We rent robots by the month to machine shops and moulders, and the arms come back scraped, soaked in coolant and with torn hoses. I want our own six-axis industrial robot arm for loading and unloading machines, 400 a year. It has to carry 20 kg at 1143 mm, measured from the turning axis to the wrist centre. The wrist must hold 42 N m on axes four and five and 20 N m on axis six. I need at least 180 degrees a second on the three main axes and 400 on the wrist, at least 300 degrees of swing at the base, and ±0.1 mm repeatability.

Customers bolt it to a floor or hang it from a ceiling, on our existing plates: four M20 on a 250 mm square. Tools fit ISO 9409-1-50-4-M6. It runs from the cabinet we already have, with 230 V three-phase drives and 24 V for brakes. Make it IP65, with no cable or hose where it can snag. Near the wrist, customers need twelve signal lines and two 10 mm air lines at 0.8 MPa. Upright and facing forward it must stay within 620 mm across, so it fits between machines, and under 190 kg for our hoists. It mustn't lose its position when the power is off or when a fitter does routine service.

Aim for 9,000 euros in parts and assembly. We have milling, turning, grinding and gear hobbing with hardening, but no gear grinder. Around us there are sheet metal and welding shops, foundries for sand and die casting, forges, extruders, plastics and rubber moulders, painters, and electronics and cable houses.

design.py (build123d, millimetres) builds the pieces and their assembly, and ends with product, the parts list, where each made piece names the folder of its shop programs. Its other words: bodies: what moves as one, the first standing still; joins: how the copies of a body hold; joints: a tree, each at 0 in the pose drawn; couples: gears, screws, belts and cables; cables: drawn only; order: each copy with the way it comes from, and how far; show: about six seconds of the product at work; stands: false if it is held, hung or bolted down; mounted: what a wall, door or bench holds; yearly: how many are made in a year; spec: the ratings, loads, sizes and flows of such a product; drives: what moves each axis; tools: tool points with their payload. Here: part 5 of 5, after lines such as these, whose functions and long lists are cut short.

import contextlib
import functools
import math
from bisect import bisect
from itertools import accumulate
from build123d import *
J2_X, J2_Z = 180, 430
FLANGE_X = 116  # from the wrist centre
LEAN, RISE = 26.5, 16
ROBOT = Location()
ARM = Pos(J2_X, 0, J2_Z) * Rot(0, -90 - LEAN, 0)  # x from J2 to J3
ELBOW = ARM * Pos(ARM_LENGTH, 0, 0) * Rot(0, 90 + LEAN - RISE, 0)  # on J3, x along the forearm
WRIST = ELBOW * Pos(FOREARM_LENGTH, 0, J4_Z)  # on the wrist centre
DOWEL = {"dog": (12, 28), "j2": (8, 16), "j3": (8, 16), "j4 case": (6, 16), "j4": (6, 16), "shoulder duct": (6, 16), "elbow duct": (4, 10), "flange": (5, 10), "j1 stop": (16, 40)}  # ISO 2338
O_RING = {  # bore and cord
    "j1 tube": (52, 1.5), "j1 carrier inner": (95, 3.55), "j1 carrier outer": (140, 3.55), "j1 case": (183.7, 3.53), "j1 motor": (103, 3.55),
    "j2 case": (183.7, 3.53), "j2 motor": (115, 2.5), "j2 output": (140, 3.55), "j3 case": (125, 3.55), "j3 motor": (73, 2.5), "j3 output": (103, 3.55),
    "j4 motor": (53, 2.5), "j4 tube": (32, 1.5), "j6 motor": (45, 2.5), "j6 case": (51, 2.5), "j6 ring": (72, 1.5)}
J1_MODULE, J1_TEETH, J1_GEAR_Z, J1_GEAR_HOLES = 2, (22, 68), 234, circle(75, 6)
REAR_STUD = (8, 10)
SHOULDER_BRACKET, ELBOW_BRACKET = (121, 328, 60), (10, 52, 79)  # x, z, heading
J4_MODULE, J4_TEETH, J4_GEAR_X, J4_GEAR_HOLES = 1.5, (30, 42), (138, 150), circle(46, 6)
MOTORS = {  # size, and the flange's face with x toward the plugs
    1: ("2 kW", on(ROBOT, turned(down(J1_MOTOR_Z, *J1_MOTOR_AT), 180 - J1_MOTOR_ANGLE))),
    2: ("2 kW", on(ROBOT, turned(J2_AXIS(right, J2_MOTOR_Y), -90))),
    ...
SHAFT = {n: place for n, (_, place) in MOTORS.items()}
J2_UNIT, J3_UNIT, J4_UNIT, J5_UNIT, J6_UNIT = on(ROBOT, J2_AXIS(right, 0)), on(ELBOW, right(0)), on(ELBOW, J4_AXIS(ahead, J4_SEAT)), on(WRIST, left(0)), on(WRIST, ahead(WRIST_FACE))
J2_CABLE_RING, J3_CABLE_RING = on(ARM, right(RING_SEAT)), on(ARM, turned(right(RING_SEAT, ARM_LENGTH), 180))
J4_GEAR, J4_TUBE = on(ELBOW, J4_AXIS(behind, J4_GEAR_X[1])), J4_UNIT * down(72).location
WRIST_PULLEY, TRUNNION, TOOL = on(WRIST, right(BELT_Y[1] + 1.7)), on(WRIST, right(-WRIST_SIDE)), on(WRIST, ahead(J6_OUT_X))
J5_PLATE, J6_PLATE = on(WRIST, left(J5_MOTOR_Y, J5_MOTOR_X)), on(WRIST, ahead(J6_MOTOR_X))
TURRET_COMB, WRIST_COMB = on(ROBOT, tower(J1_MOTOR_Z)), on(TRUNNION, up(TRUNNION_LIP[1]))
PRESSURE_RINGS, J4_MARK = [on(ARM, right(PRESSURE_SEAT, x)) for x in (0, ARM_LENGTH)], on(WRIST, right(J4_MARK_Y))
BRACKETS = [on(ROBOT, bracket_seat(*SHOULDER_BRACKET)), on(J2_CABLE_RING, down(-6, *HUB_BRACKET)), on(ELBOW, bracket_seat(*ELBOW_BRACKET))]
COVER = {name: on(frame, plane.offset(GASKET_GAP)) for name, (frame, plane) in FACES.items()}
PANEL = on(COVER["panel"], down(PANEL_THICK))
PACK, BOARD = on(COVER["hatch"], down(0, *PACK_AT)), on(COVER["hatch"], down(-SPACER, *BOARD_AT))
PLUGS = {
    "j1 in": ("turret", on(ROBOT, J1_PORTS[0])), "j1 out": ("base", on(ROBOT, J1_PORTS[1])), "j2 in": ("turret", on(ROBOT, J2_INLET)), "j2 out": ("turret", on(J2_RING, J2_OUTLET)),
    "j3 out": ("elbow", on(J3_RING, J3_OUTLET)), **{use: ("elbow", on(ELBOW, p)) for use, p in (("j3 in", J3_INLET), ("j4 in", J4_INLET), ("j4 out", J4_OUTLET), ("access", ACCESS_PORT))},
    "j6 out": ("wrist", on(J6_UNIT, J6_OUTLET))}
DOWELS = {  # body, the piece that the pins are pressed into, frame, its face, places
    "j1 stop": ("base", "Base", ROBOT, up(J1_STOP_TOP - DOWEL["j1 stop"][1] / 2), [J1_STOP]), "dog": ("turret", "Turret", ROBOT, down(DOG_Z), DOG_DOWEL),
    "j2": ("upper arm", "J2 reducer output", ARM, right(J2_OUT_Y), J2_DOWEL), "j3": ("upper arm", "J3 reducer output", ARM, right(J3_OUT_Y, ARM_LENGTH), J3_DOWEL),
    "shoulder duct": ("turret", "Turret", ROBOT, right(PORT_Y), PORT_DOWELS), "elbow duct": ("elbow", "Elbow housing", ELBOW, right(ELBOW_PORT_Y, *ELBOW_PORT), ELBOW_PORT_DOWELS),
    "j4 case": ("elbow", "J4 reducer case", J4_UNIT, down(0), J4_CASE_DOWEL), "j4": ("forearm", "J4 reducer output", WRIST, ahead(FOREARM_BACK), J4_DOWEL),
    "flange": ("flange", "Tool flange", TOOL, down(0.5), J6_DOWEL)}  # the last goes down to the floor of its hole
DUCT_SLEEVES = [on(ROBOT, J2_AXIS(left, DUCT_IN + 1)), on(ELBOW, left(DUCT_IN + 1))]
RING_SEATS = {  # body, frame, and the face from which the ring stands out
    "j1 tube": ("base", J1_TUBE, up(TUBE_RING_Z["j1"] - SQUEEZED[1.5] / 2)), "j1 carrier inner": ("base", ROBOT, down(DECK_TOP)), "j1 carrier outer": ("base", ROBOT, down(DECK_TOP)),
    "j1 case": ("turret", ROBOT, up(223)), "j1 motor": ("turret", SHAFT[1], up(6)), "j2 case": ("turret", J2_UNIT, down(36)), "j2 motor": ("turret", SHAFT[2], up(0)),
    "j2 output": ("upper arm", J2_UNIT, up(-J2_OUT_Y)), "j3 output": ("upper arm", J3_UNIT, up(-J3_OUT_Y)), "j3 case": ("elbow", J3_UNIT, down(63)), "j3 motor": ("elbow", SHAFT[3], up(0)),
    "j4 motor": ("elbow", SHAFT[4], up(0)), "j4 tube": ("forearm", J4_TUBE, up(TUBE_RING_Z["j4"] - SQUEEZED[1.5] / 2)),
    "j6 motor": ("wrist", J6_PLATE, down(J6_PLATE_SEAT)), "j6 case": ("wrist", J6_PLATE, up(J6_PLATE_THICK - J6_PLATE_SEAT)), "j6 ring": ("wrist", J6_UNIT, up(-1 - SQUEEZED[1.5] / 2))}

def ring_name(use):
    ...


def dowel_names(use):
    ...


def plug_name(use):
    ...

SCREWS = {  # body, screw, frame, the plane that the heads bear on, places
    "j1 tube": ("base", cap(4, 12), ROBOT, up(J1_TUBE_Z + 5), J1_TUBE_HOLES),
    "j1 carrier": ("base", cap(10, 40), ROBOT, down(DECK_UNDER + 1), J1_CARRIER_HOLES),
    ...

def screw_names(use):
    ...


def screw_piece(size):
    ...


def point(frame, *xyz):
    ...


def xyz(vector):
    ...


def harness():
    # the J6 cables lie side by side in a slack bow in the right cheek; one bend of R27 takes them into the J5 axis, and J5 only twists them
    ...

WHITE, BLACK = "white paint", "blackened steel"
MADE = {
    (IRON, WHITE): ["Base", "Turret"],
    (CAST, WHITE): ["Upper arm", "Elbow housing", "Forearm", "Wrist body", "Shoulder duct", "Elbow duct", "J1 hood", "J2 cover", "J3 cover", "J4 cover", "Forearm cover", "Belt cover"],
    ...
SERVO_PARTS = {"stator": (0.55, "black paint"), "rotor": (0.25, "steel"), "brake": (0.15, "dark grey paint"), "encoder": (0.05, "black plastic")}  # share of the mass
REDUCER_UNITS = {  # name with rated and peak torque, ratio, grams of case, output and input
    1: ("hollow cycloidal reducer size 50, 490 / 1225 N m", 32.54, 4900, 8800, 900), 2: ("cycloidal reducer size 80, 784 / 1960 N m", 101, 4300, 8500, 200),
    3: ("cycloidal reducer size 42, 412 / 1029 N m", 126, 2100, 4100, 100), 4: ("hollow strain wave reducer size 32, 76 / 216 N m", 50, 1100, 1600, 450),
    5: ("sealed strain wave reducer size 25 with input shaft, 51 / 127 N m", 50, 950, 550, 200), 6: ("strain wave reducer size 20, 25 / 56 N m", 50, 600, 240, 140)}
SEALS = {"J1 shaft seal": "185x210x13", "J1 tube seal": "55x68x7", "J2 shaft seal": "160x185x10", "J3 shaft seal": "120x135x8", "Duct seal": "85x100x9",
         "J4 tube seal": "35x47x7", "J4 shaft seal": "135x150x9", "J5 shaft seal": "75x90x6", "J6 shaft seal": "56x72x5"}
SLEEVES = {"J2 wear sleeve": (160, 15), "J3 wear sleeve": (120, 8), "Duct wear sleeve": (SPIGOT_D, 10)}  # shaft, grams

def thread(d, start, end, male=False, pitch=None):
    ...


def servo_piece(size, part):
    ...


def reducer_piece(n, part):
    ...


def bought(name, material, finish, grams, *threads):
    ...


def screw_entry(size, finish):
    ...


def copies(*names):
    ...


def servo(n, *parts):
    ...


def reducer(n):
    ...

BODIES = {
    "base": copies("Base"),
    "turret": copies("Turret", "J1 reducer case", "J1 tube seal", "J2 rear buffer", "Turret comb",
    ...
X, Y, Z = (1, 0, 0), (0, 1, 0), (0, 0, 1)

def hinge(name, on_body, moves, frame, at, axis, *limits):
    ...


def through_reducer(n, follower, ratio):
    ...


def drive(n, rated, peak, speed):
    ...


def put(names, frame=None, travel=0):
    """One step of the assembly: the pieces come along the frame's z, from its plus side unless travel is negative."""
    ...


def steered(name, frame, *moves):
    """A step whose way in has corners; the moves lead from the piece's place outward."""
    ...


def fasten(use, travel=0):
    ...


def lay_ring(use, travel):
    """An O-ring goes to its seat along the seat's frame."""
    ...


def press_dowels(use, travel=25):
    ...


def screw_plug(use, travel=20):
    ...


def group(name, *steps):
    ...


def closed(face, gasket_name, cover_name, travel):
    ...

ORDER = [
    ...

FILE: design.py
    group("J6 drive", put(servo(6)), put("@J6 plate", J6_PLATE, 30), fasten("j6 motor", 110)),
    group("end ring", put("End ring"), put("J6 shaft seal", J6_UNIT, 15), lay_ring("j6 ring", -10), screw_plug("j6 out")),
    group("tool flange", put("Tool flange"), press_dowels("flange")),
    group("trunnion", put("J5 trunnion"), put(["Bearing outer ring", "Bearing inner ring"], TRUNNION, -30)),
    group("J5 drive", put(servo(5)), put("J5 motor plate", J5_PLATE, 30), fasten("j5 motor", 140), put("Motor pulley", SHAFT[5], 30), fasten("motor pulley", 8)),
    group("J4 tube", put("J4 cable tube"), lay_ring("j4 tube", 110)),
    group("J4 unit", put(reducer(4)), put("J4 gear", J4_GEAR, 15), fasten("j4 gear"), put("@J4 tube", J4_UNIT, 125), fasten("j4 tube"), press_dowels("j4 case"), press_dowels("j4")),
    group("forearm", put("Forearm"), put("J5 shaft seal", TRUNNION, 40), put("Wrist body", J6_UNIT, 140), put(reducer(5), J5_UNIT, 60), fasten("j5 case", 35), fasten("j5 output", 150),
          put("@trunnion", TRUNNION, 45), fasten("trunnion", 50), put("@J6 drive", J6_UNIT, 120), put(reducer(6), J6_UNIT, 45),
          put("Wrist gasket", J6_UNIT, 40), put("@end ring", J6_UNIT, 40), fasten("end ring", 70), fasten("j6 hub", 45), put("Centre plug", TOOL, 15),
          *closed("end", "End gasket", "End plate", 10), put("@tool flange", TOOL, 15), fasten("flange", 35), put("Flange plug", TOOL, 15),
          *(steered(f"Air elbow-{k + 1}", WRIST, (0, 0, -46), (0, -150, 0)) for k in (1, 0)), put(["Bulkhead nut-3", "Bulkhead nut-4", "Signal socket-2"], WRIST, 20),
          put("@J5 drive", J5_UNIT, 160), fasten("j5 plate", 45), put("Timing belt", J5_UNIT, 25), put("Wrist pulley", J5_UNIT, 25), fasten("wrist pulley", 20),
          put("J4 zero plate", J4_MARK, 15), fasten("j4 zero plate"), put("@J4 unit", J4_UNIT, -25), fasten("j4 output", 120)),
    put("@forearm", J4_UNIT, 120), fasten("j4 case", 260),
    group("J4 drive", put(servo(4)), put("J4 pinion", SHAFT[4], 30), fasten("j4 pinion", 8)),
    group("gear case", put("J4 gear case"), put("J4 tube seal", J4_UNIT, 45), lay_ring("j4 motor", -10)),
    steered("@gear case", ELBOW, (-45, 0, 0), (0, 0, -10), (-82, 0, 0), (0, 0, 25), (-140, 0, 0)), fasten("gear case", 260),
    steered("@J4 drive", ELBOW, (-26, 0, 0), (0, 0, -11), (-220, 0, 0)), fasten("j4 motor", 220),
    # the harness is drawn through, and its ways are closed
    group("J2 cable ring", put("J2 cable ring"), put("Duct seal-1", J2_CABLE_RING, 20), put("Cable bracket-2", BRACKETS[1], 15), fasten("bracket 2", 50)),
    group("J3 cable ring", put("J3 cable ring"), put("Duct seal-2", J3_CABLE_RING, 20)),
    put("@J2 cable ring", J2_CABLE_RING, 70), fasten("j2 cable ring", 35), put("@J3 cable ring", J3_CABLE_RING, 70), fasten("j3 cable ring", 35),
    group("shoulder duct", put("Shoulder duct"), put("Duct wear sleeve-1", DUCT_SLEEVES[0], 25), put("Shoulder duct gasket", COVER["turret_port"], -15)),
    group("elbow duct", put("Elbow duct"), put("Duct wear sleeve-2", DUCT_SLEEVES[1], 25), put("Elbow duct gasket", COVER["elbow_port"], -15)),
    put("@shoulder duct", COVER["turret_port"], 80), fasten("shoulder duct", 150), fasten("shoulder ear", 140),
    steered("Cable bracket-1", ROBOT, (J2_X - SHOULDER_BRACKET[0], -0.4, J2_Z - SHOULDER_BRACKET[1]), (0, -60, 0)), fasten("bracket 1", 70), *closed("shoulder_lid", "Shoulder lid gasket", "Shoulder lid", 15),
    put("@elbow duct", COVER["elbow_port"], 150), fasten("elbow duct", 220), screw_plug("access", 70),
    put("Cable bracket-3", BRACKETS[2], 60), fasten("bracket 3", 70), *closed("elbow_lid", "Elbow lid gasket", "Elbow lid", 15),
    put("Wrist comb", WRIST_COMB, 35), fasten("wrist comb", 45),
    group("connectors", put("Connector plate"), put(["Motor connector seal", "Connector seal"], PANEL, -10), put(["Motor connector", "Encoder connector"], PANEL, -30), fasten("sockets", 55),
          put(["Air fitting-1", "Air fitting-2", "Signal socket-1"], PANEL, -35), put(["Bulkhead nut-1", "Bulkhead nut-2", "Lock nut"], PANEL, 35)),
    group("battery", put("Battery cover"), put("Battery pack", PACK, 15), fasten("pack", 30), put(["Spacer-1", "Spacer-2"], BOARD, 25), put("Battery board", BOARD, 25), fasten("board", 30)),
    *closed("panel", "Connector gasket", "@connectors", 40), *closed("hatch", "Battery gasket", "@battery", 80), *closed("floor", "Floor gasket", "Floor plate", 20),
    *closed("hood", "Hood gasket", "J1 hood", 180), *closed("j2", "J2 gasket", "J2 cover", 160), *closed("j3", "J3 gasket", "J3 cover", 110), *closed("j4", "J4 gasket", "J4 cover", 60),
    *closed("right", "Forearm gasket", "Forearm cover", 20), *closed("left", "Belt gasket", "Belt cover", 45), fasten("left nose")]
# The forearm's cheek is warmed, and the bearing slides into it with the trunnion
PRESSED = [("J1 shaft seal", "Base"), ("J1 tube seal", "Turret"), ("J2 shaft seal", "J2 seal ring"), ("J3 shaft seal", "J3 seal ring"), ("Duct seal-1", "J2 cable ring"), ("Duct seal-2", "J3 cable ring"),
           ("J4 tube seal", "J4 gear case"), ("J4 shaft seal", "Elbow housing"), ("J5 shaft seal", "Forearm"), ("J6 shaft seal", "End ring"), ("Bearing outer ring", "Forearm"), ("Bearing inner ring", "J5 trunnion"),
           ("J1 buffer", *dowel_names("j1 stop")), *((name, DOWELS[use][1]) for use in DOWELS for name in dowel_names(use))]
BONDED = [("J2 wear sleeve", "Upper arm"), ("J3 wear sleeve", "Upper arm"), ("Duct wear sleeve-1", "Shoulder duct"), ("Duct wear sleeve-2", "Elbow duct")]

product = {
    "name": "Six-axis industrial robot arm",
    "yearly": 400,
    "pieces": {
        **{name: {"folder": name.lower().replace(" ", "_"), "material": material, "finish": finish} for (material, finish), names in MADE.items() for name in names},
        **{f"J{n} {part}": servo_piece(size, part) for n, (size, _) in MOTORS.items() for part in SERVO_PARTS},
        **{f"J{n} reducer {part}": reducer_piece(n, part) for n in REDUCER_UNITS for part in ("case", "output", "input")},
        **{name: {"bought": f"radial shaft seal {size} NBR with dust lip", "material": "rubber NBR", "finish": "black rubber"} for name, size in SEALS.items()},
        **{screw_piece(size): screw_entry(size, BLACK if use == "end" else "zinc steel") for use, (_, size, *_) in SCREWS.items()},
        **{f"O-ring {bore}x{cord}": {"bought": f"ORING {bore}x{cord}"} for bore, cord in O_RING.values()},
        **{f"Dowel pin {d}x{length}": {"bought": f"ISO2338 {d}x{length}"} for d, length in DOWEL.values()},
        **{name: bought(f"thin-walled wear sleeve for a {d} mm shaft", "stainless steel 304", "stainless steel", grams) for name, (d, grams) in SLEEVES.items()},
        "Bearing outer ring": bought("ball bearing 6815-2RS C3 75x95x10", "steel", "steel", 80),
        "Bearing inner ring": bought("ball bearing 6815-2RS C3 75x95x10", "steel", "steel", 70),
        "Timing belt": bought("timing belt HTD 480-5M-9", "rubber CR", "black rubber", 17),
        "Screw plug": bought("screw plug DIN 908 M10x1 with sealing washer", "steel", "zinc steel", 7, thread(10, (0, 0, 0), (0, 0, -8), True, 1)),
        "Centre plug": bought("taper screw plug DIN 906 M10x1", "steel", "zinc steel", 4, thread(10, (0, 0, 0), (0, 0, -8), True, 1)),
        "Buffer": bought("polyurethane buffer 44 x 24 on a steel core with a 20 mm spigot", "TPU", "white plastic", 110),
        "J1 buffer": bought("polyurethane bush 16 x 36 x 14", "TPU", "white plastic", 14),
        "J2 buffer": bought("polyurethane buffer 25 x 45 x 30, 90 Shore A, between two steel plates of 5", "TPU", "white plastic", 108),
        "J2 rear buffer": bought("polyurethane buffer 30 x 25 on a steel plate with an M8 stud", "TPU", "white plastic", 38, thread(REAR_STUD[0], (0, 0, 0), (0, 0, -REAR_STUD[1]), True)),
        "Motor connector": bought("heavy-duty modular connector size 16B, bulkhead housing with two levers, 250 V, 9 contacts of 40 A and 24 of 10 A, and earth", "aluminium", "light grey paint", 260),
        "Encoder connector": bought("heavy-duty connector size 10B, bulkhead housing with two levers, 42 contacts of 10 A, and earth", "aluminium", "light grey paint", 190),
        "Connector seal": bought("flat seal for a size 10B bulkhead housing", "rubber NBR", "black rubber", 2),
        "Motor connector seal": bought("flat seal for a size 16B bulkhead housing", "rubber NBR", "black rubber", 3),
        "Air fitting": bought("bulkhead push-in union for 10 mm tube, M20x1 with sealing ring", "brass", "nickel", 55, thread(20, (0, 0, 0), (0, 0, -24), True, 1)),
        "Air elbow": bought("bulkhead push-in elbow for 10 mm tube, M20x1 with sealing ring", "brass", "nickel", 55, thread(20, (0, 0, 0), (0, 0, 22), True, 1)),

        "Bulkhead nut": bought("bulkhead nut M20x1", "brass", "nickel", 8, thread(20, (0, 0, 0), (0, 0, 5), pitch=1)),
        "Signal socket": bought("M12 panel socket, 12 pins, M16x1.5 with sealing ring, 30 V 1.5 A", "brass", "nickel", 20, thread(16, (0, 0, 0), (0, 0, -9), True, 1.5)),
        "Lock nut": bought("lock nut M16x1.5", "brass", "nickel", 5, thread(16, (0, 0, 0), (0, 0, 5), pitch=1.5)),
        "Earth lug": bought("ring cable lug 2.5 to 4 mm2, M4", "copper", "tin", 2),
        "Battery pack": bought("lithium battery pack 3.6 V 5.2 Ah, two ER14505 primary cells with fuse in a holder", "ABS", "black plastic", 48),
        "Spacer": bought("nylon spacer 6 x 3.2 x 4", "PA6", "white plastic", 0.1)},
    "bodies": {body: names + [ring_name(use) for use in RING_SEATS if RING_SEATS[use][0] == body] + [plug_name(use) for use in PLUGS if PLUGS[use][0] == body]
               + [name for table, named in ((SCREWS, screw_names), (DOWELS, dowel_names)) for use in table if table[use][0] == body for name in named(use)]
               for body, names in BODIES.items()},
    # The earth screws bite on bare metal with serrated washers. Every other screw is set in thread locker, which also seals the open threads of the connector plate and of the J5 reducer's case;
    # the flat metal joints of the seal rings, cable rings, J4 gear case, forearm and tool flange get face sealant
    "joins": [*([*copies(*pair), "press"] for pair in PRESSED), *([*copies(*pair), "glue"] for pair in BONDED), [*copies("Flange plug", "Tool flange"), "snap"]],
    # The ranges are the controller's, which also keeps the forearm off the J1 hood and the turret where J2 and J3 would fold it that far.
    # Past each end of J1, J2 and J3 a polyurethane buffer catches the arm at jog speed. Those of J2 and J3 hold the drive's peak torque, J2's at 11 MPa; on J1 the iron lug holds it, at about 100 MPa.
    # The stops are not sized for a crash at full speed, which the controller prevents, nor for a fall: the arm is slung before a brake is released.
    # The links can crush a hand between them: like all robots of its kind it works behind a fence.
    "joints": [
        hinge("J1", "base", "turret", ROBOT, (0, 0, 190), Z, -170, 170),
        hinge("J2", "turret", "upper arm", ARM, (0, -70, 0), Y, LEAN - 83, LEAN + 160),
        hinge("J3", "upper arm", "elbow", ELBOW, (0, -90, 0), Y, RISE - LEAN - 175, RISE - LEAN + 85),
        hinge("J4", "elbow", "forearm", J4_UNIT, (0, 0, 21), Z, -190, 190),
        hinge("J5", "forearm", "wrist", WRIST, (0, 64, 0), Y, -130, 130),
        hinge("J6", "wrist", "flange", J6_UNIT, (0, 0, 19), Z, -360, 360),
        hinge("J1 input", "turret", "J1 input", ROBOT, (0, 0, 211), Z),
        hinge("J4 input", "elbow", "J4 input", J4_UNIT, (0, 0, 20), Z),
        hinge("J5 input", "forearm", "J5 input", WRIST, (0, 75, 0), Y),
        *(hinge(f"J{n} rotor", body, f"J{n} rotor", SHAFT[n], (0, 0, -6), Z) for n, body in enumerate(("turret", "turret", "elbow", "elbow", "forearm", "wrist"), 1))],
    "couples": [
        through_reducer(1, "J1 input", -REDUCER_UNITS[1][1]),
        {"follows": "J1 rotor", "drive": "J1 input", "ratio": J1_TEETH[1] / J1_TEETH[0], "between": copies("J1 pinion", "J1 centre gear")},
        through_reducer(2, "J2 rotor", -REDUCER_UNITS[2][1]),
        through_reducer(3, "J3 rotor", REDUCER_UNITS[3][1]),
        through_reducer(4, "J4 input", -REDUCER_UNITS[4][1]),
        {"follows": "J4 rotor", "drive": "J4 input", "ratio": -J4_TEETH[1] / J4_TEETH[0], "between": copies("J4 pinion", "J4 gear")},
        through_reducer(5, "J5 input", -REDUCER_UNITS[5][1]),
        {"follows": "J5 rotor", "drive": "J5 input", "between": copies("Motor pulley", "Wrist pulley"), "belt": "Timing belt-1"},
        through_reducer(6, "J6 rotor", -REDUCER_UNITS[6][1])],
    "drives": [drive(1, 490, 1225, 260), drive(2, 515, 1540, 255), drive(3, 320, 950, 210), drive(4, 66, 195, 450), drive(5, 51, 127, 450), drive(6, 24, 56, 600)],
    "tools": [{"on": "Tool flange-1", "at": xyz(point(WRIST, FLANGE_X, 0, 0)), "payload_kg": 20}],
    # Supply, all from the controller's cabinet, which has the fuses, and whose stop button opens the drives' contactor and drops the brakes, as the fence's gate does unless an enabling switch is held:
    #   motors: six servo drives, 3 x 230 V; peak 33, 33, 18, 8.4, 8.4 and 4.8 A for J1 to J6; orange cables (1.5, 1.5, 1, 0.75, 0.75, 0.75 mm2);
    #           in the motor connector J1 to J3 have the nine 40 A contacts, and J4 to J6 nine of 10 A
    #   brakes: 24 V, 3 A in all, from the six brake relays, each with a hold-to-run button across it; twelve 10 A contacts, two cores in each orange cable
    #   encoders: 5 V, 0.15 A each, from each drive's encoder input; encoder connector, green cables
    #   encoder back-up: 3.6 V, 0.3 mA, from the pack by the red and black leads to the board, by the grey lead to the encoder connector, and on in the green cables
    #   earth: from the motor connector by the green-yellow wires to the lugs in the base and the upper arm, which carry no motor; by a core in each orange cable
    #          to each motor and the link that it is screwed to; by the connectors' housings to the connector plate; and from the site to the M6 terminal on the base
    #   user: twelve cores, 30 V 1.5 A, black, and two air tubes, 0.8 MPa, blue, from the connector plate to the top of the forearm
    # Ties hold the harness to the brackets, the combs and the J4 tube, and greased sleeves cover it where it twists; neither is drawn
    "cables": harness(),
    "order": ORDER,
    "show": [
        {"move": {"J1": -60, "J2": 55, "J3": -5, "J5": 55}, "seconds": 1.1},
        {"move": {"J2": 72, "J3": -2, "J5": 36}, "seconds": 0.5},
        {"move": {"J2": 40, "J3": -10, "J5": 76}, "seconds": 0.6},
        {"move": {"J1": 70, "J4": 90, "J5": 45, "J6": 200}, "seconds": 1.4},
        {"move": {"J2": 66, "J3": 6, "J4": 0, "J5": 34, "J6": 360}, "seconds": 1},
        {"move": {"J1": 0, "J2": 0, "J3": 0, "J5": 0, "J6": 0}, "seconds": 1.4}],
    "stands": False,
    "mounted": ["Base-1"],  # by four M20 cap screws on washers, on a floor or a ceiling; on a wall J1 holds the full load at full reach only for short times
    "spec": {"grams": 166000,
             "ip": 65, "volts": 230, "mates": [["Tool flange-1", "PCD 50"], ["Base-1", "holes 250"]],
             "loads": [{"on": "Tool flange-1", "newtons": 196, "way": [0, 0, -1], "at": xyz(point(WRIST, 214, 0, 0))},  # 20 kg, as far out as the wrist's 42 N m allow
                       {"joint": "J4", "newton_metres": 42}, {"joint": "J5", "newton_metres": 42}, {"joint": "J6", "newton_metres": 20}]}}
